**Kick-off memo: corded electric carving knife**

Retail customers want a mains carving knife for people who find a hand knife tiring or unsafe. It must slice fresh bread, cake and hot roasts cleanly, without dragging the food along. We plan 100,000 a year.

**Use**
- Food up to 150 mm wide; 2,000 to 3,000 strokes a minute.
- The user leans on the edge with 25 N, 150 mm ahead of the body, while the food resists with 40 N along the cut.
- Runs of 90 seconds, with a minute's rest.
- Room for four fingers, 80 mm across and 25 mm thick.
- It must not start by an accidental push, must stop when let go, and must need under 10 N to run. A light shows that it runs.
- What touches food comes off without tools for washing, with at most 40 N on any release, and can't pull out while cutting.
- It stands on the worktop with the cutting parts at least 10 mm clear.

**Limits**
- Body with cord guard, cutting parts removed: 300 x 80 x 150 mm, for a kitchen drawer.
- At most 1 kg with cord.
- 230 V, 50 Hz, class II, Europlug to EN 50075. EN 60335-2-14 and EN 55014-1 apply.
- Wet hands, crumbs, fat and splashes; the body is wiped, never immersed.
- It will fall off a 0.9 m worktop. No live part may then be exposed.

**Cost**
Factory cost 12 euro, packed.

**Means**
We have an assembly hall, a test bay and a toolroom. Regular suppliers cover die casting, sheet metal, wire forming, plastics and rubber moulding, extrusion, machining, gear cutting, heat treatment, plating, printing, motors, cordsets and electronics.

## Design

x runs across the knife, y from the nose to the tail, and z up from the worktop.

**1. What the cut asks of the drive**
- Leaning on one blade with 25 N at y = -150 loads guides about 87 mm long with 25 x 247/87 = 71 N in front and 46 N behind. At a friction of 0.1 that is 12 N of drag.
- With 40 N from the food, the drive must push 52 N. At a 3.5 mm crank that is 182 N mm, or 45 W at 2,375 strokes a minute.

**2. Two blades, moving in opposition**
- A single blade pulls the food to and fro with the whole cutting force. Two blades side by side, half a turn apart, cancel most of it.
- The crank gives 7 mm of stroke. Play takes 0.3 mm at the tang, 0.24 at the yoke and 0.1 at the wheel's pin, so the blade moves about 6.4 mm. That is more than the 5.3 mm tooth pitch, so every point of the cut meets a tooth.

**3. Motor under the hand**
- A 50 Hz induction motor of 45 W would use up most or all of the 1 kg. A bought universal motor with fan weighs 370 g and gives 36 N mm at 19,000 rpm.
- Crosswise, its 112 mm from shaft end to fan exceeds the 80 mm width, so it lies lengthwise.
- Its 54 mm stator is too thick to grip. A handle behind it would put the motor about 100 mm ahead of the hand: 0.37 x 9.81 x 0.1 = 0.36 N m on the wrist. A loop above it cuts that lever to about 20 mm, and the 150 mm height allows it.

**4. From 19,000 rpm to 2,375 strokes**
- The reduction is 8:1. A bevel pair with a ten-tooth pinion of module 1 needs an 80 mm wheel, too tall for the room under the hand opening. A single-start worm on 24 teeth gives only 792 strokes.
- A three-start worm on 24 teeth gives 2,375. Its 19.5 degree lead passes about 78 % of the power at a friction of 0.08: 36 x 8 x 0.78 = 225 N mm, against 182 for the blades and about 52 x 0.1 x 7.5 = 39 for friction at the eccentrics.
- The wheel carries an eccentric on each face. Each runs in the upright slot of a blade carrier. Connecting rods would add length and four pivots.
- For the cost target, the PA6 wheel and both eccentrics are one moulding on a plain 4 mm dowel, instead of a steel crankshaft in ball bearings. Only bore and teeth are cut afterwards.
- The worm is turned from free-cutting steel. The carriers are acetal, which slides well on greased nylon.
- Frame and drive cover are glass-filled PA6, which keeps wheel and worm in place beside a warm motor.

**5. Blades that click in and can't pull out**
- The blades are 0.8 mm stainless 420, blanked, hardened and ground, with 36 scallops over 191 mm. Where the tang enters its pocket the bending stress is 25 x 162.5 / (0.8 x 13.9²/6) = 158 MPa. Even three times that, at a notch, is far below the 1,300 MPa or so at which hardened 420 yields.
- A friction catch would slip once greasy. Here a 0.6 mm leaf under each tang springs into a notch, against the square flank of a hook 1.5 mm deep. Pulling has no part that opens it.
- One button bends both leaves down, anywhere in the stroke. Its 3 mm of travel takes them 0.7 mm below the hooks.
- A rivet near the tip of one blade rides in a keyhole slot of the other. It moves 7 mm each way; the slot allows 9.5 forward, and the wide end starts 10.3 back.
- Green PP finger grips are staked on, so washing finds no screws.

**6. Starting on purpose only**
- The thumb switch must slide forward 2.4 of its 3 mm, off a ledge, before it can swing down on a microswitch. One spring at 45 degrees undoes both movements. It is compressed 3.4 mm at rest: 3.4 x 1.57 N/mm = 5.3 N.

**7. Three mouldings for the body**
- Left and right halves would need no side slides, but their joint would run along the handle's top and through the thumb, button and lamp openings.
- Instead, a lower shell is the tray into which the drive, board and cord drop from above. An upper shell forms the loop with two side slides; its handle is an open channel. A top cover closes the channel and hides the screws.
- All three are flame-retardant ABS with 2.4 mm walls, polished white.

**8. Air in, water out**
- The motor turns 120 W into 36 N mm x 1,990 rad/s = 72 W, which leaves 48 W of heat. Air enters through seven belly slots, passes the motor and a 32 mm eye into the fan, and leaves through three slots in a tunnel of the sole.
- The blade slots are open, so water will get in. Three drains lead to the tunnel, which the worktop can't shut. With these alone, a knife held nose up would keep a little water in the board's room. A fourth drain, 4 mm wide, therefore leaves the tail under the cord sleeve. Leads and board lie about 20 mm in from it, behind the rib under the cord clamp. The microswitch is a sealed one.

**9. Falls and insulation**
- A 100 g blow on the flank puts 0.37 x 981 = 363 N on the motor's seat. Ribs beside the stator, 0.2 to 0.4 mm clear, catch it before the frame's bosses carry it all. A 0.9 m fall takes 9 mm to stop at 100 g; a hard floor gives less, so the seat must be worked out for a harder blow.
- Plastic carriers separate the blades from the motor. A closed polycarbonate cap covers the indicator LED.

**Making, at 100,000 a year**
- Injection moulding: shells, cover, buttons, grips, frame, drive cover, carriers, wheel blank, lens, cord clamp and sleeve. It asks for even walls, draft and holes along the pull.
- Progressive dies: blades and latch leaves. Stamping: EPDM motor pads.
- Bar turning: worm. Cold heading: tip rivet. Coiling: two springs.
- Bought: motor, microswitch, LED, dowel, screws, lock washers, and a cord with moulded Europlug. The suppression board is etched and assembled outside.

**Assembly**
1. Press the worm on the shaft; stick the pads on the stator.
2. Screw a latch leaf to each carrier.
3. Screw the motor to the frame. Lay in the wheel between its carriers, grease them and push the dowel through.
4. Lay the drive in the lower shell. Four long screws hold drive cover and frame.
5. Thread the sleeve on the cord; solder the leads; fit board, LED, lens and cord clamp.
6. Set the release spring and button on the drive cover.
7. Put microswitch, spring and thumb switch in the upper shell; screw on the top cover.
8. Plug in the switch, close the body and drive four screws from below.
9. Stake rivet and grips, hook the blades together and click them in.

**Check against the brief**
- Clean slices without drag: to be tested on bread, cake and roasts.
- Food width 150 mm: met, about 155 mm between grips and tip rivet at the worst point of the stroke.
- Stroke rate: met at the motor's rated speed, 2,375 a minute; not shown in light cuts, where a universal motor runs faster. Above 24,000 rpm it passes 3,000, and needs another winding or a speed control.
- Cutting loads: not shown; 182 + 39 = 221 of about 225 N mm at mid-stroke is too close on guessed friction. The rotor's momentum helps there, but the torque must be measured, and the winding strengthened if it falls short.
- Runs of 90 seconds: to be tested, for motor heat and wheel wear.
- Finger room: met, about 36 mm high at the middle and 90 mm long at 12 mm under the handle; it keeps the 25 mm of height over about 82 mm.
- Guarded start, stop on release, running light: met by layout. That the thumb switch returns when fouled with fat and crumbs is to be tested.
- Switch force: to be tested; estimated 7.5 N.
- Release force: to be tested with the stronger spring; estimated 25 to 32 N without it.
- Tool-free removal: met by layout.
- Retention: missed as yet. The latches hold by layout, but only if the release stem always comes back up, and the spring that ensures this is still to be worked out; the pull is to be tested.
- Clearance on the worktop: met, about 17 mm under the grips.
- Size: met, 270 x 71 x 134 mm with cord guard and thumb switch.
- Mass: about 0.8 kg estimated; to be weighed.
- Plug: met, bought to EN 50075. Class II: not shown; creepage distances from live parts to blades and outside are to be worked out. Safety and emission standards: to be tested.
- Splashes and wiping: to be tested, also nose up.
- Fall from 0.9 m: to be tested.
- 12 euro: not costed; quotes are needed before release. The one-piece wheel, stock motor and drop-in assembly serve it.

**Trade-offs and open points**
- Nylon rubs on the worm at about 9.5 m/s. It relies on grease and short runs; its life is unproved. The buyer must say how many hours are asked, and the wheel needs another material if it wears out sooner.
- The play that lets the blades click in also lets their tips move by an estimated 3.7 mm up and down. If that spoils the slices, pockets and guides must be made tighter.
- The body has no IP rating. Held nose up, it lets water in the board's room run to the tail drain, and a few drops can stay. Beside live parts that is a shock risk, so before release a splash test nose up must show that the board stays dry.
- If the release stem binds, its spring alone may not lift it; the bent leaves help. A stem that stays down leaves the blades loose, so before release the spring must be made strong enough to lift it alone from guides fouled with fat and crumbs, which is to be measured; the 40 N limit leaves about 8 N for its added force and the drag of such guides together, as the press works against both. The model doesn't have this change yet: it has the weaker release spring.
- A failed motor is changed whole.

design.py (build123d, millimetres) builds the pieces and their assembly, and ends with product, the parts list, where each made piece names the folder of its shop programs. Its other words: bodies: what moves as one, the first standing still; joins: how the copies of a body hold; joints: a tree, each at 0 in the pose drawn; after: joints that move first; stops: copies that meet at the end of a range; loops: pins that close a linkage; couples: gears, screws, belts and cables; followers: pushed along until they touch; springs: their two ends; cables: drawn only; order: each copy with the way it comes from, and how far; show: about six seconds of the product at work; along: threaded on before the wire is fixed; bends: pressed aside as the other moves; yearly: how many are made in a year; spec: the ratings, loads, sizes and flows of such a product; turn: leaves its place by turning. Part 1 of 2:

FILE: design.py
"""Corded electric carving knife. x runs across it, y from the nose to the tail, z up."""
import math
from functools import cache

from build123d import *


# Housing. Rows: y, half width, top, fullness above the seam, bottom, fullness below it
ROWS = [
    (0, 3, 42, 0.95, 15.5, 1.1), (1, 7, 47.5, 1, 14, 1.1), (4, 13, 52.5, 1.05, 12, 1.1),
    (11, 19, 56.5, 1.1, 9.5, 1.1), (22, 23.5, 61, 1.1, 7.5, 1.1), (38, 27, 67.5, 1.1, 6.5, 1.1),
    (55, 28.5, 76, 1.1, 6, 1.08), (72, 30, 91, 1.05, 6, 1.05), (90, 31, 112, 1.02, 6, 1.03),
    (110, 32, 126, 0.97, 6, 1), (135, 33, 131.5, 0.9, 6, 0.98), (165, 34.5, 129.5, 0.83, 6, 0.95),
    (193, 35.5, 123.5, 0.77, 6.5, 0.92), (216, 35, 115.5, 0.73, 8.5, 0.9), (234, 31, 104, 0.7, 13.5, 0.87),
    (247, 23, 89, 0.7, 21, 0.84), (255, 13.5, 75, 0.7, 29, 0.8), (259, 6.5, 63, 0.7, 37, 0.77),
    (260, 3, 57, 0.7, 41, 0.75)]
LENGTH, WIDEST_Y = ROWS[-1][0], 202
WALL = 2.4
DRAFT, SKIN_DRAFT, DRAIN_DRAFT = 0.6, 1.5, 3  # of hidden features, of the outside, and of the drains, where steel shuts on steel
SEAM_Z, SEAM_ANGLE = 23, 5.5  # joint of the two shells: height at the nose, rise toward the tail
SEAM_GAP, LIP = 0.3, 2
COVER_SEAM = [(-40, 40.5), (79, 67.5), (88, 80.5), (150, 80.5), (170, 91.5), (300, 91.5)]
LOOP_FRONT, LOOP_REAR = (113.5, 80), (209, 91)  # ends of the hand opening in the middle plane
LOOP_ARCH = [(113.5, 111), (134, 134), (165, 93), (188, 106), (209, 98)]  # poles of the handle's underside
LOOP_FLOOR = 70, 73  # motor hump, front and rear
CROWN_FRONT, CROWN_REAR, CROWN_HANDLE, CROWN_HUMP = 19, 34, 13, (22, 31)  # radii across the opening
HANDLE_LIP = [(94, 27), (101, 19.8), (110, 16.8), (120, 14.9), (140, 13.9), (170, 14.6), (200, 16), (212, 17.8), (221, 26)]  # y and x of its inner edge
SLOT_W, SLOT_LOW, SLOT_TOP, SLOT_R = 3, 21, 40, 1.2
SILL_END = 5  # the slots' floor is longer than the notch of a tang, and ends clear of the carriers' stroke
FOOT_FRONT, FOOT_REAR, FOOT_W, FOOT_R, FOOT_RAMP = 102, 205, 48, 16, 15
FOOT_BLEND, LOOP_BLEND = 3, 3
TUNNEL_FRONT, TUNNEL_W, TUNNEL_H = 187, 28, 4  # lifts the air outlet off the table, and opens it to the rear
VENTS, VENT_W, VENT_PITCH = [(62, 17, 7), (194, 25, 3)], 2.4, 4.4  # middle, length and count; in under the frame, out under the fan
BAFFLE_Y, GUARD_Y, FAN_EYE = 186.5, 201, 32  # the walls ahead of and behind the fan
DRAIN_X, DRAIN_W, DRAIN_H = 19, 4, 5  # two drains pass under the front wall, from the corners of the motor's room
REAR_DRAIN_Y, REAR_DRAIN_L, REAR_DRAIN_TOP = GUARD_Y + 3.3, 5, 13  # one lies behind the rear wall, at the low point of the board's room
TAIL_DRAIN_Z = 38  # floor of the tail's drain, which runs out under the cord sleeve
NOSE_SCREWS = [(x, 33) for x in (-14.5, 14.5)]
TAIL_SCREWS = [(x, 214) for x in (-26.5, 26.5)]
NOSE_WELL_Z, TAIL_WELL_Z, WELL_D, WELL_FLOOR = 44, 47, 6.2, 2.4
COVER_SCREWS = [(98, 102), (229, COVER_SEAM[-1][1])]  # y and z of the bosses at both ends of the handle
BOSS_D, PILOT_D, CLEAR_D = 6.2, 2.3, 3.2  # for 2.9 tapping screws
LAMP_Y, LENS_D, LENS_TOP = 21, 3.4, 61.2
LAMP_Z, SOCKET_D, SOCKET_TOP, LENS_ROOF, LENS_SKIRT = 47.5, 6.4, 53, 2, 7  # the LED lies deep under its lens
LEAD_D, LEAD_X, LEAD_DROP = 1.6, 28, 4  # the leads pass the fan in slots, this far under the seam
LEAD_CLIPS, COVER_CLIP = [(25.5, 102), (22.5, 60)], (5, 34)  # hold the indicator's leads

# Blades, at mid-stroke
BLADE_T, BLADE_GAP, BLADE_TIP, BLADE_BACK, BLADE_EDGE = 0.8, 0.05, -252, 40, 21.6
TOOTH_PITCH, TOOTH_DEPTH, SCALLOPS, HEEL_Y, BEVEL = 5.3, 1.4, 36, -50.5, 18
NECK_Y, NECK_TOP, SHOULDER_Y = -41, 37.6, -18
JOG_Y, JOG_ANGLE, JOG_R = -37, 35, 1.6  # offset from blade to tang, under the grip
TANG_X, TANG_TOP = 3.5, 35.5
POCKET_END, END_PLAY = 70, 0.3  # the play behind a latched tang takes up the scatter of blade, latch and carrier
TANG_END = POCKET_END - END_PLAY
TONGUE_Y, TONGUE_Z = 55, 27  # the tang ends in a raised tongue, so that it goes home edge down only
HOOK_Y, HOOK_DEPTH, HOOK_L, NOTCH_L = 43, 1.5, 2.5, 3.4  # the latch presses on the notch's roof and pulls on the hook's square flank
RELIEF_L, RELIEF_H = 1.2, 1  # keeps the notch's round corner clear of the latch
RIVET_Y, RIVET_Z = -215.5, 32
RIVET_TAIL_D, RIVET_NECK_D, RIVET_HEAD_D, RIVET_NECK_L, RIVET_HEAD_L = 2.5, 3.4, 6, 1.05, 1
RIVET_HOLE_D, RIVET_SET_D, RIVET_SET_L = 2.7, 3.8, 0.6
KEYHOLE, SLOT_AHEAD = 13.5, 9.5  # from the rivet to the wide and the narrow end of its slot
GRIP_OUTLINE = [(-54.5, 29.5), (-38.5, 42.2), (-24.5, 40.8), (-24.5, 18.2), (-38.5, 16.8)]
GRIP_THICK, GRIP_SLOPE, GRIP_WALL = 10.3, 12, 1.5
STUDS, STUD_D, STUD_HOLE_D, STUD_HEAD_D, STUD_HEAD_L = [(-28.6, 25.5), (-28.6, 33.5)], 2.5, 2.7, 4, 0.8
STUD_SLOT_L = 3.1  # the lower stud places the grip; the upper one stands in a slot, which takes up the scatter of their distance

# Drive
MODULE, STARTS, TEETH, WORM_D, BACKLASH = 1, 3, 24, 9, 0.3
LEAD_ANGLE = math.degrees(math.asin(STARTS * MODULE / WORM_D))
LEAD = math.pi * WORM_D * math.tan(math.radians(LEAD_ANGLE))
WHEEL_D = TEETH * MODULE / math.cos(math.radians(LEAD_ANGLE))
WORM_L, WORM_BORE = 16, 3.99
WHEEL_W, YOKES_W, WHEEL_BORE, WEB_T = 7, 20, 4.1, 2.6
HUB_D, HUB_L, CAMS_L = 7, 20.3, 19.2  # the hub takes the worm's side thrust on a cheek, and keeps the eccentrics' ends off the hood
THROW, CAM_D, CRANK = 3.5, 15, 45  # eccentrics: offset, diameter, degrees past mid-stroke
SHIFT = THROW * math.sin(math.radians(CRANK))
MOTOR_Y, MOTOR_Z = 113, 35
WHEEL_SWELL = 0.15  # room for the nylon to grow with damp and heat
WHEEL_Y, WHEEL_Z = 95, MOTOR_Z + (WORM_D + WHEEL_D) / 2 + WHEEL_SWELL
PIN_D, PIN_L = 4, 26  # a light press fit; ribs of the lower shell stop it both ways
CHEEK_H, CHEEK_FRONT, CHEEK_REAR = 8.5, 6.5, 5  # the cheeks' top, from the pin's centre: over two diameters to every edge
PLAY, POCKET_PLAY = 0.1, 0.08  # a side, on moulded guides and round a tang
CARRIER_FRONT, CARRIER_REAR, CARRIER_LOW, CARRIER_TOP, CARRIER_W, RAIL = 10, 82.5, 18.5, 38.5, 7, 2.9
DIVIDER_W, DIVIDER_H = 1, 1.5  # ribs of frame and cover between the carriers
LATCH_T, LATCH_W, LATCH_WINDOW, LATCH_TIP, LATCH_ROOT, LATCH_SCREW_Y, LATCH_PEG_Y = 0.6, 6.2, 2, 40.8, 72.5, 75, 80
LATCH_PILOT_D, LATCH_PILOT_L, LATCH_PEG_D, LATCH_PRELOAD = 1.7, 7, 3, 0.4
MOUTH_L, MOUTH_FLARE = 2.5, 1.8
POCKET_BARS, LEAD_INS = (CARRIER_FRONT + MOUTH_L, 18.5, 25.5, 63), (1.6, 1.2, 0.4, 1.5)
YOKE_X, YOKE_R, CAM_X = TANG_X + LATCH_W / 2 + 0.05, CAM_D / 2 + 3.7, WHEEL_W / 2 + 0.6  # inner faces of the yoke and of its collar
LATCH_Z = BLADE_EDGE + HOOK_DEPTH + LATCH_PRELOAD  # its upper face, unbent
WAIST_Z = LATCH_Z + 0.5
FRAME_FRONT, FRAME_STEP, FRAME_TOP, FRAME_EAR_Z = 10, 68, CARRIER_TOP + PLAY, 24
FRAME_SCREWS = [(x, y) for y in (17.5, 59) for x in (-13.2, 13.2)]
MOTOR_WALL, MOTOR_WALL_TOP, WASHER_T = 3.2, MOTOR_Z + 9, 0.5
MOTOR_CLEAR_D = 4.5  # ISO 273 medium for M4: the spigot places the motor, the screws only clamp it
PLATE_FRONT, PLATE_T, HOOD_TOP, HOOD_WALL = 6, 2.5, 68, 1.6
PLATE_TOP = FRAME_TOP + PLATE_T

# Universal motor, 54 x 20 stator
MOTOR_D, MOTOR_F, MOTOR_STACK, MOTOR_BORE, MOTOR_NOSE, MOTOR_L = 54, 46, 20, 29, 18, 68
MOTOR_ARM, MOTOR_SHAFT, MOTOR_E, MOTOR_HOLES = 16, 4, 26, 37
KNURL_D, KNURL_L = 4.06, 14  # carries the worm's torque
SPIGOT_D, SPIGOT_L = 13, 2.5  # the front bearing's boss centres the motor in the frame
PAD_W, PAD_T, PAD_SQUEEZE = 14, 3, 0.4  # rubber under and over the stator
PAD_SEAT = MOTOR_D / 2 + PAD_T - PAD_SQUEEZE
STACK_Y = MOTOR_Y + MOTOR_NOSE + MOTOR_STACK / 2
CRADLE_YS, CRADLE_W, CRADLE_PLAY = (STACK_Y + 7, STACK_Y - 7), 12, 0.4  # ribs beside the stator's flats; their draft closes the play to 0.2
CRADLE_SLOTS = [(27, y) for y in CRADLE_YS]  # hold the indicator's leads

# Release button
RELEASE_Y, RELEASE_R, RELEASE_FLAT, RELEASE_TOP, RELEASE_SLOPE = 46, 12, 8.5, 73.6, 25
RELEASE_FLANGE_Z, RELEASE_SEAT_Z, RELEASE_TRAVEL = 60, 64, 3
STEM_W, STEM_L, COLLAR_TOP = 3.6, 3, PLATE_TOP + 3
BUTTON_WALL = 1.6

# Thumb switch
THUMB_W, THUMB_R, THUMB_FRONT, THUMB_REAR, THUMB_SLIDE = 15.6, 6.5, 116, 137, 3
THUMB_PROFILE = [(115.5, 125.5), (121.5, 133.9), (125, 130.8), (137, 130.6)]
PIVOT_Y, PIVOT_Z, TRUNNION_D, RAIL_X, FLANGE_Y = 153, 119, 3.2, 9, 118
FINGER_W, SPLASH_W = 12, THUMB_W + 0.4  # the splash plate tapers to its finger, and so passes between the top cover's ribs
RAIL_Z = PIVOT_Z - TRUNNION_D / 2 - 3 * PLAY
THUMB_SWING = math.degrees(math.asin((PIVOT_Z - RAIL_Z) / (PIVOT_Y - FLANGE_Y)))
THUMB_SPRING_FOOT, THUMB_SPRING_HEAD = (121.5, 113.5), (132.5, 124.5)
SEAT_TONGUE = 1.5  # half the side of a tongue, which fills the spring's bore and so keeps it on its narrow seat
SWITCH_Y, SWITCH_TOP = 110, 116.2  # the plunger goes 0.45 past its switching point

# Sealed (IP67) subminiature microswitch, as sold
SWITCH_L = 19.8  # case length
SWITCH_H = 10.2  # case height
SWITCH_T = 6.4  # case thickness
SWITCH_BELOW = 2.9  # mounting holes above the case's foot
SWITCH_PITCH = 9.5  # between the mounting holes
SWITCH_HOLE = 2.35  # mounting hole
SWITCH_PX = -2.5  # plunger from the middle, along x
SWITCH_PD = 2  # plunger diameter
SWITCH_TX = [-8, 0.8]  # potted terminals along x
SWITCH_TERM_D = 3  # their diameter
SWITCH_TERM_L = 5  # their length
SWITCH_FREE = 8.9  # actuator's top at rest, above the holes

# Board and cord
BOARD_Y, BOARD_Z, BOARD_W, BOARD_L, BOARD_T = 221, 30, 40, 36, 1.6
BOARD_SCREWS = [(-15.5, -13.5), (15.5, 13.5)]
WIRE_PADS = {"mains": [(-3, 14.5), (3, 14.5)], "switch": [(-14.5, 3.5), (-14.5, -4.42)], "motor": [(-6, -15.5), (16, -14)], "lamp": [(7, -14.5), (1, -14.5)]}
CORD_W, CORD_T = 5.8, 3.6  # flat cord H03VVH2-F 2 x 0.75
CORD_D = 5
CLAMP_Y, CLAMP_Z, CLAMP_SCREWS_X, CLAMP_T, CLAMP_GAP = 245, 47.9, 7.5, 3.5, 2.6
SLEEVE_D, SLEEVE_WALL, SLEEVE_NECK_L, SLEEVE_L = 11, 1.4, 4.4, 10
RELEASE_SPRING = 12, 1, RELEASE_SEAT_Z - PLATE_TOP  # outside, wire, fitted length
THUMB_SPRING = 6, 0.7, math.dist(THUMB_SPRING_FOOT, THUMB_SPRING_HEAD)
HANK = [  # no bend is tighter than three times the flat cord's thickness
    (1, 279, 46), (5, 293, 37), (15, 303, 29), (31, 304, 22), (47, 292, 17), (61, 270, 14), (77, 235, 18), (89, 194, 19), (96, 150, 14),
    (102, 104, 16), (101, 74, 11), (105, 55, 8), (120, 49, 12), (130, 60, 20), (125, 79, 21), (112, 111, 12), (100, 153, 12), (92, 193, 8),
    (90, 222, 9), (85, 240, 8), (73, 246, 5), (61, 239, 3), (59, 225, 3), (72, 190, 3), (91, 154, 8), (99, 115, 10), (100, 81, 5),
    (107, 56, 3), (121, 49, 4), (133, 57, 10), (132, 74, 16), (118, 109, 7), (102, 148, 7), (99, 179, 7), (97, 207, 16), (88, 218, 15),
    (75, 217, 11), (69, 205, 8), (76, 190, 7), (95, 159, 5), (94, 111, 4), (96, 70, 3)]
TIE_AT, TIE_R = (97, 150, 9.5), 8.5
PLUG_AT, PLUG_TURN = (120.5, -23), 12
PLUG_W, PLUG_H, PLUG_FLAT, PLUG_BODY, PLUG_SLEEVE = 35.3, 13.7, 26.1, 36, 16  # Europlug, EN 50075
PLUG_PIN_D, PLUG_PIN_L, PLUG_BARE, PLUG_APART = 4, 19, 9, 18.6


def tan(degrees):
    return math.tan(math.radians(degrees))


def seam(y):
    return SEAM_Z + y * tan(SEAM_ANGLE)


def across(points, half=90):
    """A side view (y, z), extruded across the knife."""
    return Solid.extrude(Face(Wire.make_polygon([(-half, *p) for p in points])), (2 * half, 0, 0))


def by_seam(low, high, y0=-40, y1=300):
    """The layer between two heights over the seam."""
    return across([(y0, seam(y0) + low), (y1, seam(y1) + low), (y1, seam(y1) + high), (y0, seam(y0) + high)])


def over_cover_seam(drop=0):
    return across([(y, z - drop) for y, z in COVER_SEAM] + [(300, 200), (-40, 200)])


def post(x, y, tip, root, d):
    """A round boss or core pin along z, d across at its tip and drafted toward its root."""
    return Solid.make_cone(d / 2, d / 2 + abs(root - tip) * tan(DRAFT), abs(root - tip), Plane((x, y, tip), z_dir=(0, 0, root - tip)))


def pilot(x, y, mouth, floor):
    """A cored hole for a tapping screw, at size halfway along the thread."""
    return post(x, y, floor, mouth, PILOT_D - 2 * (abs(floor - mouth) - 5) * tan(DRAFT))


def rib(x, y, tip, root, w, l, draft=DRAFT):
    """A rib or pocket along z, w by l at its tip and drafted toward its root."""
    grow = 2 * abs(root - tip) * tan(draft)
    return Solid.make_loft([Wire.make_rect(w + g, l + g, Plane((x, y, z))) for z, g in ((tip, 0), (root, grow))], ruled=True)


@cache
def hull(side, inset=0):
    """The body above (side 1) or below (-1) the seam, running a little past it; inset moves its skin inward."""
    rows = [(y, half, *(rest[:2] if side > 0 else rest[2:])) for y, half, *rest in ROWS]
    sections = []
    for k, (y, half, tip, full) in enumerate(rows):
        before, after = rows[max(k - 1, 0)], rows[min(k + 1, len(rows) - 1)]
        widens, rises = ((after[i] - before[i]) / (after[0] - before[0]) for i in (1, 2))
        inward = 1 - 2 * y / LENGTH
        y += inset * inward
        half += inset * (inward * widens - math.hypot(1, widens))
        tip += inset * (inward * rises - side * math.hypot(1, rises))
        base = seam(y) - side * (LIP + 1)
        lean = tan(SKIN_DRAFT) * abs(tip - base)
        poles = [(half, 0), (half - lean * full, full), (half * full, 1.6 - full / 2)]
        poles += [(-x, h) for x, h in reversed(poles)]
        points = [(x, y + inward * lean * h, base + (tip - base) * h) for x, h in poles]
        sections.append(Wire([Edge.make_bezier(*points), Edge.make_line(points[-1], points[0])]))
    return Solid.make_loft(sections)


@cache
def loop(grow=0):
    """The hand opening, which flares to both sides; grow moves its skin into the plastic."""
    sections = []
    for x in range(-40, 41, 8):
        ahead, behind, up, *down = (x * x / 2 / r + grow * math.hypot(1, x / r) for r in (CROWN_FRONT, CROWN_REAR, CROWN_HANDLE, *CROWN_HUMP))
        front, rear = Vector(x, *LOOP_FRONT) - (0, ahead, 0), Vector(x, *LOOP_REAR) + Vector(0, behind, 0)
        moves = [(-ahead, 0.4 * up), (-ahead, up), (0, up), (behind, up), (behind, 0.4 * up)]
        arch = [(x, y + dy, z + dz) for (y, z), (dy, dz) in zip(LOOP_ARCH, moves)]
        a, b = (Vector(x, end.Y, z - d) for end, z, d in zip((front, rear), LOOP_FLOOR, down))
        p, q = a + (b - a) * 0.16, b + (a - b) * 0.18
        sections.append(Wire([
            Edge.make_bezier(front, *arch, rear),
            Edge.make_bezier(rear, b + (rear - b) * 0.2, b + (q - b) * 0.3, q),
            Edge.make_line(q, p),
            Edge.make_bezier(p, a + (p - a) * 0.2, a + (front - a) * 0.15, front)]))
    return Solid.make_loft(sections)


def foot(inset=0):
    """The foot, which runs into the belly on a ramp."""
    with BuildPart() as pad:
        with BuildSketch(Plane((0, FOOT_REAR / 2, inset))):
            RectangleRounded(FOOT_W - 2 * inset, FOOT_REAR - 2 * inset, FOOT_R - inset)
        extrude(amount=18 - inset, taper=-4)
        split(bisect_by=Plane((0, FOOT_FRONT, 0), z_dir=(0, tan(FOOT_RAMP), 1)).offset(inset))
        fillet(pad.edges().group_by(Axis.Z)[0].sort_by(Axis.Y)[0], 15 - inset)
        fillet(pad.edges().group_by(Axis.Z)[0].sort_by(Axis.Y)[-1], 3 - inset)  # runs on round the sole and up the ramp
    return pad.part


def tunnel(grow=0):
    return rib(0, FOOT_REAR, TUNNEL_H + grow, -1, TUNNEL_W + 2 * grow, 2 * (FOOT_REAR - TUNNEL_FRONT + grow))


TAIL = Location((0, LENGTH + 0.2, seam(LENGTH + 0.2)), (SEAM_ANGLE - 90, 0, 0))  # z runs out along the cord


def cord_hole():
    with BuildPart() as hole:
        with BuildSketch(Plane.XY.offset(-8)):
            SlotOverall(CORD_W + 2 * SLEEVE_WALL, CORD_T + 2 * SLEEVE_WALL)
        extrude(amount=12)
    return TAIL * hole.part


def blade_slots(end, toward):
    slots = [rib(x, 0, end, toward, SLOT_W + 2 * (SLOT_TOP - end) * tan(DRAFT), 12) for x in (-TANG_X, TANG_X)]
    return [slot.fillet(SLOT_R, slot.edges().group_by(Axis.Z)[-1].group_by(SortBy.LENGTH)[-1]) for slot in slots]


def vents():
    return [rib(0, y + (k - (count - 1) / 2) * VENT_PITCH, 10, 0, length, VENT_W - 0.1) for y, length, count in VENTS for k in range(count)]


def drains():
    """Three open into the tunnel, the front two by a gutter across the sole, so that the table can't shut them; the last empties the tail when the nose is up."""
    arches = [rib(x, BAFFLE_Y, WALL + DRAIN_H, -1, DRAIN_W, 2.2, DRAIN_DRAFT) for x in (-DRAIN_X, DRAIN_X)]
    gutter = rib(0, TUNNEL_FRONT + DRAIN_W / 2, TUNNEL_H, -1, 2 * DRAIN_X + DRAIN_W, DRAIN_W)
    tail = rib(0, LENGTH, TAIL_DRAIN_Z, seam(LENGTH), DRAIN_W, 10, DRAIN_DRAFT)  # open to the cord's hole above, and so free of undercuts
    return [*arches, gutter, rib(0, REAR_DRAIN_Y, REAR_DRAIN_TOP, -1, DRAIN_W, REAR_DRAIN_L, DRAIN_DRAFT), tail]


def screw_wells():
    return [(*p, NOSE_WELL_Z) for p in NOSE_SCREWS] + [(*p, TAIL_WELL_Z) for p in TAIL_SCREWS]


def pad_seat(side, root):
    """Ribs that press a rubber pad on the stator."""
    return [rib(x, STACK_Y, MOTOR_Z + side * PAD_SEAT, root, 1.4, PAD_W) for x in (-4.5, 0, 4.5)]


def cradle(tip, root):
    """Ribs that stand just clear of the stator's flats, and catch the motor when the knife falls on its side."""
    x = MOTOR_F / 2 + CRADLE_PLAY + CRADLE_W / 2
    return [rib(side * x, y, tip, root, CRADLE_W, 1.2) for side in (-1, 1) for y in CRADLE_YS]


def fan_walls(tip, root):
    """The fan draws through the eye of the front wall; the rear wall shuts board and leads away from it."""
    eye = Solid.make_cylinder(FAN_EYE / 2, 8, Plane((0, BAFFLE_Y - 4, MOTOR_Z), z_dir=(0, 1, 0)))
    return [rib(0, BAFFLE_Y, tip, root, 80, 1.2) - eye, rib(0, GUARD_Y, tip, root, 80, 1.2)]


def lead_slot(x, y, floor):
    return rib(x, y, floor, floor + 10, LEAD_D - 0.15, 5)

def make_lower_shell():
    with BuildPart() as partitions:
        add([*fan_walls(seam(GUARD_Y) + LIP, -1), *cradle(seam(STACK_Y) + LIP, 0)])
        add(rib(0, REAR_DRAIN_Y - 0.3, REAR_DRAIN_TOP + 1.6, REAR_DRAIN_TOP, DRAIN_W - 0.2, REAR_DRAIN_L + 0.4))  # roof that shields the board from its drain
        add([rib(x + 3, y, seam(y) - 0.5, 0, 11, 1.2) for x, y in LEAD_CLIPS])
        slots = CRADLE_SLOTS + LEAD_CLIPS + [(x, y) for x in (-LEAD_X, LEAD_X) for y in (BAFFLE_Y, GUARD_Y)]
        add([lead_slot(x, y, seam(y) - LEAD_DROP - LEAD_D / 2) for x, y in slots], mode=Mode.SUBTRACT)
        add([by_seam(LIP - 0.1, 20), rib(0, BAFFLE_Y, MOTOR_Z - 1, 50, FAN_EYE + 0.2, 8)], mode=Mode.SUBTRACT)
    with BuildPart() as fittings:
        add([post(x, y, z, 0, WELL_D + 2.8) for x, y, z in screw_wells()])
        bosses = [(*p, FRAME_EAR_Z, 12) for p in FRAME_SCREWS] + [(x, BOARD_Y + y, BOARD_Z, 13) for x, y in BOARD_SCREWS]
        bosses += [(x, CLAMP_Y, CLAMP_Z, 20) for x in (-CLAMP_SCREWS_X, CLAMP_SCREWS_X)]
        add([post(x, y, z, 0, BOSS_D) for x, y, z, _ in bosses])
        add(rib(0, CLAMP_Y, CLAMP_Z - CLAMP_GAP, 0, 2 * CLAMP_SCREWS_X, 1.4))  # anvil of the cord clamp
        for side in (-1, 1):
            add(rib(side * (PIN_L / 2 + 3.5), WHEEL_Y, WHEEL_Z + PIN_D / 2, 0, 6, 1.2))  # keeps the cross pin in
            add(rib(side * TANG_X, SILL_END / 2, SLOT_LOW, 0, SLOT_W - 0.4, SILL_END))
        add(pad_seat(-1, 0))
        add([pilot(x, y, z, z - deep) for x, y, z, deep in bosses], mode=Mode.SUBTRACT)
    with BuildPart() as shell:
        add(hull(-1) - by_seam(-SEAM_GAP, 50))
        add(foot())
        fillet(shell.edges(Select.NEW), FOOT_BLEND)
        add(hull(1, WALL / 2 + 0.1) & by_seam(-1, LIP, 7, LENGTH - 8))  # lip
        add(hull(-1, WALL) + foot(WALL) - tunnel(WALL) - partitions.part, mode=Mode.SUBTRACT)
        add(fittings.part & (hull(-1, WALL / 2) + foot(WALL / 2) + by_seam(1, 50)))
        for x, y, z in screw_wells():
            add([post(x, y, z - WELL_FLOOR, -1, WELL_D), post(x, y, z - WELL_FLOOR - 1, z + 1, CLEAR_D)], mode=Mode.SUBTRACT)
        add([*vents(), tunnel(), *drains(), *blade_slots(SLOT_LOW, SLOT_TOP), cord_hole()], mode=Mode.SUBTRACT)
    return shell.part


def spring_seat(at, way, reach):
    """Side view of a seat at 45 degrees, with a tongue that centres the spring; way 1 faces up and back."""
    y, z = at
    tongue = [(-SEAT_TONGUE, SEAT_TONGUE), (SEAT_TONGUE, SEAT_TONGUE), (SEAT_TONGUE, -SEAT_TONGUE)]
    corners = [(-3.5, 3.5), *tongue, (3.5, -3.5), (3.5, -reach), (-5.5, -reach), (-5.5, 3.5)]
    return across([(y + way * a, z + way * b) for a, b in corners])


def upper_fittings():
    """Screw bosses, fan walls, and the seats of motor, microswitch and thumb switch."""
    with BuildPart() as fittings:
        for x, y in TAIL_SCREWS:
            add(post(x, y, TAIL_WELL_Z, 70, BOSS_D) - pilot(x, y, TAIL_WELL_Z, TAIL_WELL_Z + 13))
        add([*pad_seat(1, 75), *cradle(seam(STACK_Y), 70), *fan_walls(seam(BAFFLE_Y), 80)])
        floor_z, foot_z = COVER_SEAM[2][1] - 0.5, SWITCH_TOP - SWITCH_H
        (well_y, well_z), (ledge_y, ledge_z) = COVER_SCREWS
        add([post(0, well_y, well_z, floor_z, WELL_D + 2.8), rib(0, well_y, floor_z + 10, floor_z, 48, 1.8), rib(0, ledge_y, ledge_z, ledge_z - WALL, 80, 10)])
        add([post(0, well_y, well_z - WELL_FLOOR, floor_z - 1, WELL_D), *[post(0, y, z + 1, z - 5, CLEAR_D) for y, z in COVER_SCREWS]], mode=Mode.SUBTRACT)
        for x in (-3.6, 4.4):  # the microswitch is shut in between ribs; its two holes stay empty
            add(rib(x, SWITCH_Y + 0.5, foot_z + 6, floor_z, 1.2, SWITCH_T + 4.4) - rib(x, SWITCH_Y, foot_z, SWITCH_TOP, 4, SWITCH_T + 0.2))
        for side in (-1, 1):
            add(rib(side * (SWITCH_L / 2 + 0.9), SWITCH_Y, foot_z + 6, floor_z, 1.2, SWITCH_T - 1))
            add(rib(side * RAIL_X, (THUMB_FRONT - 1.5 + PIVOT_Y + 6) / 2, RAIL_Z, 90, 1.4, PIVOT_Y + 7.5 - THUMB_FRONT))
            for y in (PIVOT_Y + TRUNNION_D / 2 + 2.02, PIVOT_Y - THUMB_SLIDE - TRUNNION_D / 2 - 2.02):  # end the trunnion's slot, and carry the top cover
                add(rib(side * RAIL_X, y, PIVOT_Z + TRUNNION_D / 2, RAIL_Z - 1, 1.3, 4))
        add(rib(0, THUMB_FRONT, PIVOT_Z - 0.2, 90, 4.6, 1.6))  # ledge that locks the thumb switch
        add(spring_seat(THUMB_SPRING_FOOT, 1, 20) & rib(0, THUMB_SPRING_FOOT[0], PIVOT_Z, 90, 1.8, 20))
    return fittings.part


def boss_notches():
    """Let the top cover's front bosses pass the upper shell's rim."""
    return [post(x, y, 59, NOSE_WELL_Z, BOSS_D + 0.9) for x, y in NOSE_SCREWS]


def handle_lip():
    """Rises inside the top cover along both sides of the handle, carries it and shuts the seam."""
    def plan(z):
        out = (z - SWITCH_TOP) * tan(DRAFT)
        left, right = (Edge.make_spline([(side * (x + out), y, z) for y, x in HANDLE_LIP]) for side in (-1, 1))
        return Wire([left, Edge.make_line(left @ 1, right @ 1), right, Edge.make_line(right @ 0, left @ 0)])
    front, rear = HANDLE_LIP[0][0] + 1, HANDLE_LIP[-1][0] - 1
    return (hull(1, WALL + 0.05) & across([(front, 85), (rear, 85), (rear, 140), (front, 140)])) - Solid.make_loft([plan(80), plan(145)], ruled=True)


def make_upper_shell():
    with BuildPart() as room:
        add(hull(1, WALL))
        add(over_cover_seam())
        add(over_cover_seam(SEAM_GAP) - hull(1, WALL / 2))  # shadow gap
        add(handle_lip(), mode=Mode.SUBTRACT)
        add(loop(WALL), mode=Mode.SUBTRACT)
        add(upper_fittings(), mode=Mode.SUBTRACT)
    with BuildPart() as shell:
        add(hull(1) - by_seam(-50, 0))
        add(loop(), mode=Mode.SUBTRACT)
        fillet(shell.edges().filter_by(lambda e: e.bounding_box().min.Z > seam(LENGTH) and abs(e.center().X) > 3), LOOP_BLEND)
        add(room.part, mode=Mode.SUBTRACT)
        add(hull(1, WALL / 2 - 0.05) & by_seam(-1, LIP, 6.8, LENGTH - 7.8), mode=Mode.SUBTRACT)  # rebate for the lip
        add([*blade_slots(SLOT_TOP, SLOT_LOW), *boss_notches(), cord_hole()], mode=Mode.SUBTRACT)
    return shell.part


def release_prism(grow, low, high):
    """The release button's D-shaped outline, narrowing upward."""
    with BuildPart() as prism:
        with BuildSketch(Plane((0, RELEASE_Y, low))) as outline:
            Circle(RELEASE_R + grow)
            split(bisect_by=Plane.XZ.offset(RELEASE_FLAT + grow), keep=Keep.BOTTOM)
            fillet(outline.vertices().group_by(Axis.Y)[0], 5 + grow)
        extrude(amount=high - low, taper=DRAFT)
    return prism.part


def thumb_prism(grow, ahead=0):
    """The thumb switch's outline, narrowing upward; ahead lengthens it to the front."""
    with BuildPart() as prism:
        with BuildSketch(Plane((0, (THUMB_FRONT - ahead + THUMB_REAR) / 2, PIVOT_Z))) as outline:
            Rectangle(THUMB_W + 2 * grow, THUMB_REAR - THUMB_FRONT + ahead + 2 * grow)
            fillet(outline.vertices().group_by(Axis.Y)[0], THUMB_R + grow)
        extrude(amount=17, taper=DRAFT)
    return prism.part


def make_top_cover():
    with BuildPart() as fittings:
        for x, y, z, deep in [(*p, NOSE_WELL_Z, 13) for p in NOSE_SCREWS] + [(0, *p, 12.5) for p in COVER_SCREWS]:
            add(post(x, y, z, z + 35, BOSS_D) - pilot(x, y, z, z + deep))
        add(post(0, LAMP_Y, SOCKET_TOP + LENS_ROOF + PLAY, 70, LENS_D + 3.2))  # keeps the lens down
        add(release_prism(1.9, RELEASE_FLANGE_Z, 90))  # the release button's guide
        for x in (-RAIL_X, RAIL_X):  # ribs that hold down thumb switch and microswitch
            add(rib(x, (SWITCH_Y + PIVOT_Y + 4) / 2, PIVOT_Z + TRUNNION_D / 2, 135, 1.2, PIVOT_Y + 4 - SWITCH_Y))
            add(rib(x, SWITCH_Y, SWITCH_TOP, 135, 1.4, 4))
    with BuildPart() as room:
        add(hull(1, WALL))
        add(by_seam(-50, 120) - over_cover_seam())
        add(loop(WALL + SEAM_GAP))
        add(fittings.part, mode=Mode.SUBTRACT)
    with BuildPart() as cover:
        add(hull(1))
        add(room.part, mode=Mode.SUBTRACT)
        add([release_prism(0.25, RELEASE_FLANGE_Z, 90), thumb_prism(0.3, THUMB_SLIDE + 0.5)], mode=Mode.SUBTRACT)
        add(post(0, LAMP_Y, LENS_TOP + 2, SOCKET_TOP, LENS_D + 0.3), mode=Mode.SUBTRACT)
    return cover.part


def make_lens():
    """Light pipe on a closed cap, which insulates the LED from the outside."""
    rim, roof = SOCKET_TOP - LENS_SKIRT, SOCKET_TOP + LENS_ROOF
    with BuildPart() as lens:
        add(post(0, 0, LENS_TOP, roof, LENS_D))
        fillet(lens.edges().sort_by(Axis.Z)[-1], 1.5)
        add(post(0, 0, roof, rim, SOCKET_D + 2.6))
        add(post(0, 0, SOCKET_TOP, rim, SOCKET_D + 2 * PLAY), mode=Mode.SUBTRACT)
    return lens.part


def make_release_button():
    def dome(inset):
        return Location((0, RELEASE_Y, RELEASE_TOP), (RELEASE_SLOPE, 0, 0)) * Pos(0, 0, -70) * Rot(0, 90, 180) * Rot(0, 0, 90) * Solid.make_sphere(70 - inset)
    low, stop_z = RELEASE_FLANGE_Z - BUTTON_WALL, COLLAR_TOP + RELEASE_TRAVEL
    with BuildPart() as room:
        add(release_prism(-BUTTON_WALL, low, 90) & dome(BUTTON_WALL))
        add(rib(0, RELEASE_Y, RELEASE_SEAT_Z, 90, 30, 1.2), mode=Mode.SUBTRACT)  # spring seat
        add(rib(0, RELEASE_Y, RELEASE_SEAT_Z, 90, 1.2, 30), mode=Mode.SUBTRACT)
        add(rib(0, RELEASE_Y, stop_z, 90, STEM_W, STEM_L + 3), mode=Mode.SUBTRACT)
    with BuildPart() as button:
        add(release_prism(0, low, 90) & dome(0))
        fillet(button.faces().filter_by(GeomType.SPHERE).edges(), 1.2)
        add(release_prism(1.6, low, RELEASE_FLANGE_Z))  # flange
        add(room.part, mode=Mode.SUBTRACT)
        add(rib(0, RELEASE_Y, stop_z, low + 1, STEM_W, STEM_L + 3))  # its shoulder stops on the drive cover
        add(rib(0, RELEASE_Y, LATCH_Z + 0.4, stop_z, STEM_W - 0.5, STEM_L))  # stem that bends both latches
    return button.part


def make_thumb_switch():
    (y0, z0), (y1, z1) = THUMB_PROFILE[2:]
    with BuildPart() as room:
        add(across([(THUMB_FRONT, PIVOT_Z - 1), (THUMB_FRONT, z0 - 8.5), (y0 - 3.5, z0 - 0.5), (y0 - 1, z0 - BUTTON_WALL), (y1, z1 - BUTTON_WALL), (y1, PIVOT_Z - 1)]))
        add(thumb_prism(-BUTTON_WALL), mode=Mode.INTERSECT)
        add(spring_seat(THUMB_SPRING_HEAD, -1, 10) & rib(0, THUMB_SPRING_HEAD[0], PIVOT_Z, 135, 1.6, 20), mode=Mode.SUBTRACT)
    with BuildPart() as switch:
        with BuildSketch(Plane.YZ) as profile:
            Polygon((THUMB_FRONT - 5, PIVOT_Z), *THUMB_PROFILE, (THUMB_REAR + 1, z1), (THUMB_REAR + 1, PIVOT_Z), align=None)
            fillet(profile.vertices().sort_by(Axis.Y)[-1], 1.5)
            fillet(profile.vertices().sort_by_distance(THUMB_PROFILE[2])[0], 3)
        extrude(amount=THUMB_W, both=True)
        add(thumb_prism(0), mode=Mode.INTERSECT)
        fillet(switch.edges().filter_by(lambda e: e.center().Z > THUMB_PROFILE[0][1] + 0.3 and abs(e.center().X) > 3 and e.bounding_box().min.Z > PIVOT_Z + 1), 0.8)
        with BuildSketch(Plane.YZ), Locations(*[(y0 + (y1 - y0) * k / 7, z0 + (z1 - z0) * k / 7 - 1.68) for k in range(1, 7)]):
            Circle(1.8)  # ribs for the thumb
            split(bisect_by=Plane.XZ.offset(-z1 + 0.5), keep=Keep.BOTTOM)
        extrude(amount=THUMB_W / 2 - 1.2, both=True)
        with BuildSketch(Plane.XY.offset(PIVOT_Z)):
            half = [(FINGER_W / 2, SWITCH_Y + 1), (SPLASH_W / 2, THUMB_FRONT), (SPLASH_W / 2, PIVOT_Y)]
            Polygon(*half, *[(-x, y) for x, y in reversed(half)], align=None)  # finger and splash plate
            with Locations((0, (FLANGE_Y + THUMB_REAR - 4) / 2)):
                Rectangle(2 * RAIL_X + 1.6, THUMB_REAR - 4 - FLANGE_Y)  # flanges
        extrude(amount=TRUNNION_D / 2)
        with Locations(Location((0, PIVOT_Y, PIVOT_Z), (0, 90, 0))):
            Cylinder(TRUNNION_D / 2, 2 * RAIL_X + 1.6)
        add(room.part, mode=Mode.SUBTRACT)
    return switch.part


# Blades, grips, carriers and wheel are drawn lying flat: their x is the knife's y, their y its z, their z its x.
def blade_outline(keyhole):
    with BuildSketch() as outline:
        front, relief, roof = HOOK_Y - NOTCH_L, HOOK_Y - RELIEF_L, BLADE_EDGE + HOOK_DEPTH
        notch = [(front, BLADE_EDGE), (front, roof), (relief, roof), (relief, roof + RELIEF_H), (HOOK_Y, roof + RELIEF_H), (HOOK_Y, BLADE_EDGE)]
        Polygon((BLADE_TIP, BLADE_EDGE), *notch, (HOOK_Y + HOOK_L, BLADE_EDGE),
                (TONGUE_Y, TONGUE_Z), (TANG_END - 3, TONGUE_Z), (TANG_END, TONGUE_Z + 1.5), (TANG_END, TANG_TOP - 3), (TANG_END - 5, TANG_TOP),
                (SHOULDER_Y + 3, TANG_TOP), (SHOULDER_Y, NECK_TOP), (NECK_Y + 2, NECK_TOP), (NECK_Y, BLADE_BACK), (BLADE_TIP, BLADE_BACK), align=None)
        fillet(outline.vertices().sort_by_distance((BLADE_TIP, BLADE_EDGE))[0], 10)
        fillet(outline.vertices().sort_by_distance((BLADE_TIP, BLADE_BACK))[0], 7)
        fillet(outline.vertices().filter_by(lambda v: v.X > NECK_Y - 1), 0.4)
        with Locations(STUDS[0]):
            Circle(STUD_HOLE_D / 2, mode=Mode.SUBTRACT)
        with Locations(STUDS[1]):
            SlotOverall(STUD_SLOT_L, STUD_HOLE_D, rotation=90, mode=Mode.SUBTRACT)
        with Locations((RIVET_Y, RIVET_Z)):
            if keyhole:
                SlotCenterPoint(((KEYHOLE - SLOT_AHEAD) / 2, 0), (KEYHOLE, 0), RIVET_NECK_D + 0.3, mode=Mode.SUBTRACT)
                with Locations((KEYHOLE, 0)):
                    Circle(RIVET_HEAD_D / 2 + 0.2, mode=Mode.SUBTRACT)
            else:
                Circle(RIVET_HOLE_D / 2, mode=Mode.SUBTRACT)
    return outline.sketch


JOG = TANG_X - BLADE_T / 2 - BLADE_GAP
SCALLOP_R = (TOOTH_PITCH ** 2 / 4 + TOOTH_DEPTH ** 2) / (2 * TOOTH_DEPTH)
SCALLOP_CENTRES = [(HEEL_Y - (k + 0.5) * TOOTH_PITCH, BLADE_EDGE + 0.2 + TOOTH_DEPTH - SCALLOP_R) for k in range(SCALLOPS)]


def make_blade(side):
    """Left blade (side 1), which carries the rivet, or right blade (-1), with the keyhole slot."""
    mid = BLADE_GAP + BLADE_T / 2
    with BuildPart() as blade:
        with BuildSketch(Plane.XZ):
            with BuildLine():
                FilletPolyline((BLADE_TIP - 2, mid), (JOG_Y, mid), (JOG_Y + JOG / tan(JOG_ANGLE), TANG_X), (TANG_END + 2, TANG_X), radius=JOG_R + BLADE_T / 2)
                offset(amount=BLADE_T / 2)
            make_face()
        extrude(amount=-50)
        extrude(blade_outline(side < 0), amount=10, dir=(0, 0, 1), mode=Mode.INTERSECT)
        with Locations(*[(x, y, mid) for x, y in SCALLOP_CENTRES]):  # ground scallops
            Cone(SCALLOP_R, SCALLOP_R + BLADE_T / tan(BEVEL), BLADE_T, rotation=(0, 0, -90), mode=Mode.SUBTRACT)
    return blade.part if side > 0 else blade.part.mirror(Plane.XY)


def tang_room():
    """The notch in a grip's rear wall."""
    return rib(GRIP_OUTLINE[2][0], (BLADE_EDGE + NECK_TOP) / 2, TANG_X + BLADE_T / 2, 0, 8, NECK_TOP - BLADE_EDGE + 0.2)


def make_grip(side, staked=True):
    rim, seat, rear = BLADE_GAP + BLADE_T, TANG_X + BLADE_T / 2, GRIP_OUTLINE[2][0]

    def shield(inset):
        with BuildPart() as body:
            with BuildSketch(Plane.XY.offset(rim)) as outline:
                Polygon(*reversed(GRIP_OUTLINE), align=None)
                for corner, radius in zip(GRIP_OUTLINE, (7, 11, 4.5, 4.5, 11)):
                    fillet(outline.vertices().sort_by_distance(corner)[0], radius)
                if inset:
                    offset(amount=-inset)
            extrude(amount=GRIP_THICK, taper=2)
            split(bisect_by=Plane((rear, 0, GRIP_THICK - inset), z_dir=(-tan(GRIP_SLOPE), 0, 1)), keep=Keep.BOTTOM)
            if not inset:
                fillet(body.faces().sort_by(Axis.Z)[-1].edges(), 1.4)
        return body.part
    with BuildPart() as grip:
        add(shield(0))
        add(shield(GRIP_WALL) - [rib(x + 1, y, seat, GRIP_THICK, 5.4, 3.2) for x, y in STUDS], mode=Mode.SUBTRACT)
        add(tang_room(), mode=Mode.SUBTRACT)
        stud = BLADE_T if staked else (BLADE_T * STUD_HOLE_D ** 2 + STUD_HEAD_L * STUD_HEAD_D ** 2) / STUD_D ** 2
        with BuildSketch(Plane.XY.offset(seat)), Locations(*STUDS):
            Circle(STUD_HOLE_D / 2 - 0.02 if staked else STUD_D / 2)
        extrude(amount=-stud)
        if staked:
            with BuildSketch(Plane.XY.offset(seat - BLADE_T)), Locations(*STUDS):
                Circle(STUD_HEAD_D / 2)
            extrude(amount=-STUD_HEAD_L)
    return grip.part if side > 0 else grip.part.mirror(Plane.XY)


def make_rivet(staked=True):
    tail = BLADE_T if staked else (BLADE_T * RIVET_HOLE_D ** 2 + RIVET_SET_L * RIVET_SET_D ** 2) / RIVET_TAIL_D ** 2
    low = (Align.CENTER, Align.CENTER, Align.MIN)
    with BuildPart() as rivet:
        with Locations((0, 0, -RIVET_NECK_L - RIVET_HEAD_L)):
            Cylinder(RIVET_HEAD_D / 2, RIVET_HEAD_L, align=low)
            fillet(rivet.edges().sort_by(Axis.Z)[0], 0.4)
        with Locations((0, 0, -RIVET_NECK_L)):
            Cylinder(RIVET_NECK_D / 2, RIVET_NECK_L, align=low)
        Cylinder(RIVET_HOLE_D / 2 - 0.02 if staked else RIVET_TAIL_D / 2, tail, align=low)
        if staked:
            with Locations((0, 0, BLADE_T)):
                Cylinder(RIVET_SET_D / 2, RIVET_SET_L, align=low)
            fillet(rivet.edges().sort_by(Axis.Z)[-1], 0.4)
    return rivet.part

def pocket_windows():
    """Windows from both faces of a carrier in turn; where they overlap they make the tang's pocket. Each bar has a lead-in."""
    high, ends, windows = TANG_TOP + POCKET_PLAY, [*POCKET_BARS, POCKET_END], []
    floors = (BLADE_EDGE, BLADE_EDGE, BLADE_EDGE, TONGUE_Z)
    for y0, y1, floor, way, lead in zip(POCKET_BARS, ends[1:], floors, (1, -1, 1, -1), LEAD_INS):
        start, low, face = y0 - 0.4, floor - POCKET_PLAY, TANG_X + way * (BLADE_T / 2 + POCKET_PLAY)
        ramp = Face(Wire.make_polygon([(start, low, face), (start, low, face + way * lead), (y0 + 4, low, face)]))
        windows.append(rib((start + y1) / 2, (low + high) / 2, face, TANG_X - way * 5, y1 - start, high - low) + Solid.extrude(ramp, (0, high - low, 0)))
    ledge_z = TONGUE_Z - POCKET_PLAY  # carries the tongue, and stops a tang that comes edge up
    with BuildPart() as ledge:
        with BuildSketch(Plane.XY.offset(TANG_X + 1)):
            Polygon((TONGUE_Y + 1, CARRIER_LOW), (POCKET_END, CARRIER_LOW), (POCKET_END, ledge_z), (TONGUE_Y + 2, ledge_z), (TONGUE_Y + 1, ledge_z - 0.6), align=None)
        extrude(amount=-8, taper=DRAFT)
    windows[2] -= ledge.part
    return windows


def carrier_coring():
    """Hollows round the latch screw's boss, open to the inner face."""
    high, rear = CARRIER_TOP - RAIL, CARRIER_REAR - 2.2
    return [rib((front + rear) / 2, (low + high) / 2, YOKE_X - deep, -1, rear - front, high - low)
            for front, low, deep in ((POCKET_END + 2.5, LATCH_Z + LATCH_PILOT_L + 1.5, 0), (LATCH_SCREW_Y + 2.8, LATCH_Z + 2.5, 0.1))]


def boss_coring():
    return rib(LATCH_SCREW_Y + 0.3, LATCH_Z + 4, YOKE_X - 0.5, YOKES_W, 2.6, 6)


def yoke_slot():
    """Drafted like the eccentric, so that they bear on their whole width."""
    with BuildPart() as slot:
        with BuildSketch(Plane((WHEEL_Y, WHEEL_Z, YOKES_W / 2))):
            SlotCenterToCenter(2 * THROW + 0.6, CAM_D + 2 * PLAY, rotation=90)
        extrude(amount=-YOKES_W / 2, taper=-DRAFT)
    return slot.part


def make_carrier(side):
    """Holds a tang in its pocket, and follows an eccentric with its yoke."""
    top, floor_end = WHEEL_Z + THROW + YOKE_R, LATCH_TIP - 1.5
    mouth = [(CARRIER_FRONT, TANG_TOP + MOUTH_FLARE), (POCKET_BARS[0], TANG_TOP), (POCKET_BARS[0], BLADE_EDGE), (CARRIER_FRONT, BLADE_EDGE - MOUTH_FLARE)]
    with BuildPart() as carrier:
        with BuildSketch(Plane.XY.offset(TANG_X)) as body:
            Polygon((CARRIER_FRONT, CARRIER_LOW), (floor_end, CARRIER_LOW), (floor_end, WAIST_Z), (LATCH_ROOT, WAIST_Z), (LATCH_ROOT, LATCH_Z),
                    (CARRIER_REAR, LATCH_Z), (CARRIER_REAR, CARRIER_TOP), (CARRIER_FRONT, CARRIER_TOP), *mouth, align=None)
            fillet(body.vertices().sort_by_distance((floor_end, WAIST_Z, 0))[0], 1.2)
        extrude(amount=CARRIER_W - TANG_X, taper=DRAFT)
        extrude(body.sketch, amount=DIVIDER_W / 2 + PLAY - TANG_X, taper=DRAFT)
        add([*pocket_windows(), *carrier_coring()], mode=Mode.SUBTRACT)
        add(rib(RELEASE_Y, CARRIER_TOP - 8, STEM_W / 2 + 0.3, -1, STEM_L + 2 * THROW + 1.4, 20), mode=Mode.SUBTRACT)  # room for the release stem
        with BuildSketch(Plane.XY.offset(YOKE_X)) as yoke:  # its inner face keeps the latch straight
            Polygon((LATCH_ROOT, CARRIER_LOW), (WHEEL_Y + 2, CARRIER_LOW), (WHEEL_Y + YOKE_R, WHEEL_Z - 2 * THROW), (WHEEL_Y + YOKE_R, top),
                    (WHEEL_Y - YOKE_R, top), (WHEEL_Y - YOKE_R, WHEEL_Z + 2), (LATCH_ROOT, CARRIER_TOP), align=None)
            fillet(yoke.vertices().group_by(Axis.Y)[-1], YOKE_R - 2)
        extrude(amount=YOKES_W / 2 - YOKE_X, taper=DRAFT)
        with BuildSketch(Plane((WHEEL_Y, WHEEL_Z, YOKE_X))):  # collar that widens the slot's flanks
            SlotCenterToCenter(2 * THROW + 0.6, 2 * YOKE_R - 2.4, rotation=90)
            split(bisect_by=Plane.XZ.offset(THROW + 4), keep=Keep.BOTTOM)
        extrude(amount=CAM_X - YOKE_X)
        add([yoke_slot(), boss_coring()], mode=Mode.SUBTRACT)
        with BuildSketch(Plane.ZX.offset(LATCH_Z)), Locations((TANG_X, LATCH_SCREW_Y)):
            Circle(LATCH_PILOT_D / 2)
        extrude(amount=LATCH_PILOT_L, mode=Mode.SUBTRACT)
        with BuildSketch(Plane.ZX.offset(LATCH_Z + 0.1)), Locations((TANG_X, LATCH_PEG_Y)):  # peg that takes the latch's pull
            Circle(LATCH_PEG_D / 2)
        extrude(amount=-1.6)
    return carrier.part if side > 0 else carrier.part.mirror(Plane.XY)


def make_latch():
    """Leaf spring under the tang; the hook stands in its window, and the notch's roof holds it down by the preload; drawn unbent."""
    with BuildPart() as latch:
        with BuildSketch():
            with Locations((0, (LATCH_TIP + CARRIER_REAR) / 2)):
                RectangleRounded(LATCH_W, CARRIER_REAR - LATCH_TIP, 0.6)
            with Locations((0, HOOK_Y + 4)):
                RectangleRounded(LATCH_WINDOW, 8, 0.3, mode=Mode.SUBTRACT)
            with Locations((0, LATCH_SCREW_Y)):
                Circle(1.15, mode=Mode.SUBTRACT)
            with Locations((0, LATCH_PEG_Y)):
                Circle(LATCH_PEG_D / 2, mode=Mode.SUBTRACT)
        extrude(amount=LATCH_T)
    return latch.part


def wheel_teeth():
    """Involute teeth on a right-handed helix, with a tooth on +x in the middle plane."""
    pressure = math.atan(tan(20) / math.cos(math.radians(LEAD_ANGLE)))
    pitch, tip, root = WHEEL_D / 2, WHEEL_D / 2 + MODULE, WHEEL_D / 2 - 1.25 * MODULE
    base = pitch * math.cos(pressure)
    involute = lambda angle: math.tan(angle) - angle
    half = lambda r: (math.pi - BACKLASH * 2 / MODULE) / 2 / TEETH + involute(pressure) - involute(math.acos(min(base / r, 1)))
    at = lambda r, angle: (r * math.cos(angle), r * math.sin(angle), -WHEEL_W / 2)
    twist, step = WHEEL_W * tan(LEAD_ANGLE) / pitch, 2 * math.pi / TEETH
    radii, edges = (root, base, pitch, pitch + MODULE / 2, tip), []
    for k in range(TEETH):
        mid = k * step - twist / 2
        edges += [Edge.make_spline([at(r, mid - half(r)) for r in radii]),
                  Edge.make_three_point_arc(*(at(tip, mid + s * half(tip)) for s in (-1, 0, 1))),
                  Edge.make_spline([at(r, mid + half(r)) for r in reversed(radii)]),
                  Edge.make_three_point_arc(at(root, mid + half(root)), at(root, mid + step / 2), at(root, mid + step - half(root)))]
    return Solid.extrude_linear_with_rotation(Face(Wire(edges)), (0, 0, 0), (0, 0, WHEEL_W), math.degrees(twist))


def make_wheel(hobbed=True):
    """Worm wheel with an eccentric on each face, half a turn apart."""
    with BuildPart() as wheel:
        if hobbed:
            add(wheel_teeth())
        else:
            with BuildSketch():
                Circle(WHEEL_D / 2 + MODULE + 0.02)
            extrude(amount=WHEEL_W / 2, both=True, taper=DRAFT)
        for side in (-1, 1):
            web = Plane((0, 0, side * WEB_T / 2), x_dir=(side, 0, 0), z_dir=(0, 0, side))
            with BuildSketch(web) as recess:
                Circle(WHEEL_D / 2 - 3)
                with Locations((THROW, 0)):
                    Circle(CAM_D / 2 + 0.05, mode=Mode.SUBTRACT)
                fillet(recess.vertices().filter_by(lambda v: abs(v.Y) > 1), 0.8)
            extrude(amount=WHEEL_W / 2, mode=Mode.SUBTRACT)
            with BuildSketch(web.offset((WHEEL_W - WEB_T) / 2)), Locations((THROW, 0)):
                Circle(CAM_D / 2 + 0.05)
            extrude(amount=(CAMS_L - WHEEL_W) / 2, taper=DRAFT)
            with BuildSketch(web) as crescent:
                with Locations((THROW, 0)):
                    Circle(CAM_D / 2 - 2)
                Circle(PIN_D / 2 + 2.2, mode=Mode.SUBTRACT)
                fillet(crescent.vertices().filter_by(lambda v: abs(v.Y) > 1), 0.7)
            extrude(amount=CAMS_L / 2, taper=-DRAFT, mode=Mode.SUBTRACT)
            add(post(0, 0, side * HUB_L / 2, side * CAMS_L / 2, HUB_D))
            add(post(0, 0, 0, side * HUB_L / 2, WHEEL_BORE - 0.6), mode=Mode.SUBTRACT)  # cored for the drill
        if hobbed:
            Cylinder(WHEEL_BORE / 2, HUB_L, mode=Mode.SUBTRACT)
    return wheel.part


WORM_FLANK = math.degrees(math.atan(tan(20) / math.cos(math.radians(LEAD_ANGLE))))
WORM_ROOT_W = LEAD / STARTS / 2 - 2.4 * MODULE * tan(WORM_FLANK)


def make_worm():
    """Three starts, right-handed; its bore is pressed over the motor shaft's knurl."""
    root, over = WORM_D / 2 - 1.2 * MODULE, WORM_D / 2 + 1.3 * MODULE
    wide = WORM_ROOT_W / 2 + (over - root) * tan(WORM_FLANK)
    section = Face(Wire.make_polygon([(root, 0, -WORM_ROOT_W / 2), (over, 0, -wide), (over, 0, wide), (root, 0, WORM_ROOT_W / 2)]))
    groove = Solid.sweep(section, Edge.make_helix(LEAD, LEAD, WORM_D / 2), is_frenet=True)
    with BuildPart() as worm:
        Cylinder(WORM_D / 2 + MODULE, WORM_L, rotation=(0, 0, 37))
        Cylinder(WORM_BORE / 2, WORM_L, mode=Mode.SUBTRACT)
        for k in range(-6, 3):
            add(Pos(0, 0, k * LEAD / STARTS) * groove, mode=Mode.SUBTRACT)
    return worm.part


def frame_plan(narrow, wide, step, rear):
    half = [(narrow, FRAME_FRONT), (narrow, step), (wide, step), (wide, rear)]
    return half + [(-x, y) for x, y in reversed(half)]


def trough():
    """The room for the carriers: narrow at their pockets, wide at their yokes."""
    floor, rear = CARRIER_LOW - PLAY, MOTOR_Y - MOTOR_WALL
    return [rib(0, FRAME_STEP / 2 + 1, floor, 70, 2 * (CARRIER_W + PLAY), FRAME_STEP),
            rib(0, (FRAME_STEP + rear) / 2, floor, 70, YOKES_W + 2 * PLAY, rear - FRAME_STEP)]


def motor_holes():
    holes = ((0, SPIGOT_D / 2 + 0.03), (-MOTOR_HOLES / 2, MOTOR_CLEAR_D / 2), (MOTOR_HOLES / 2, MOTOR_CLEAR_D / 2))
    return [Solid.make_cylinder(r, 8, Plane((x, MOTOR_Y - 4, MOTOR_Z), z_dir=(0, 1, 0))) for x, r in holes]


def pin_hole(side):
    return Solid.make_cylinder(PIN_D / 2 - 0.02, 50, Plane((side * (YOKES_W / 2 - 1), WHEEL_Y, WHEEL_Z), z_dir=(side, 0, 0)))
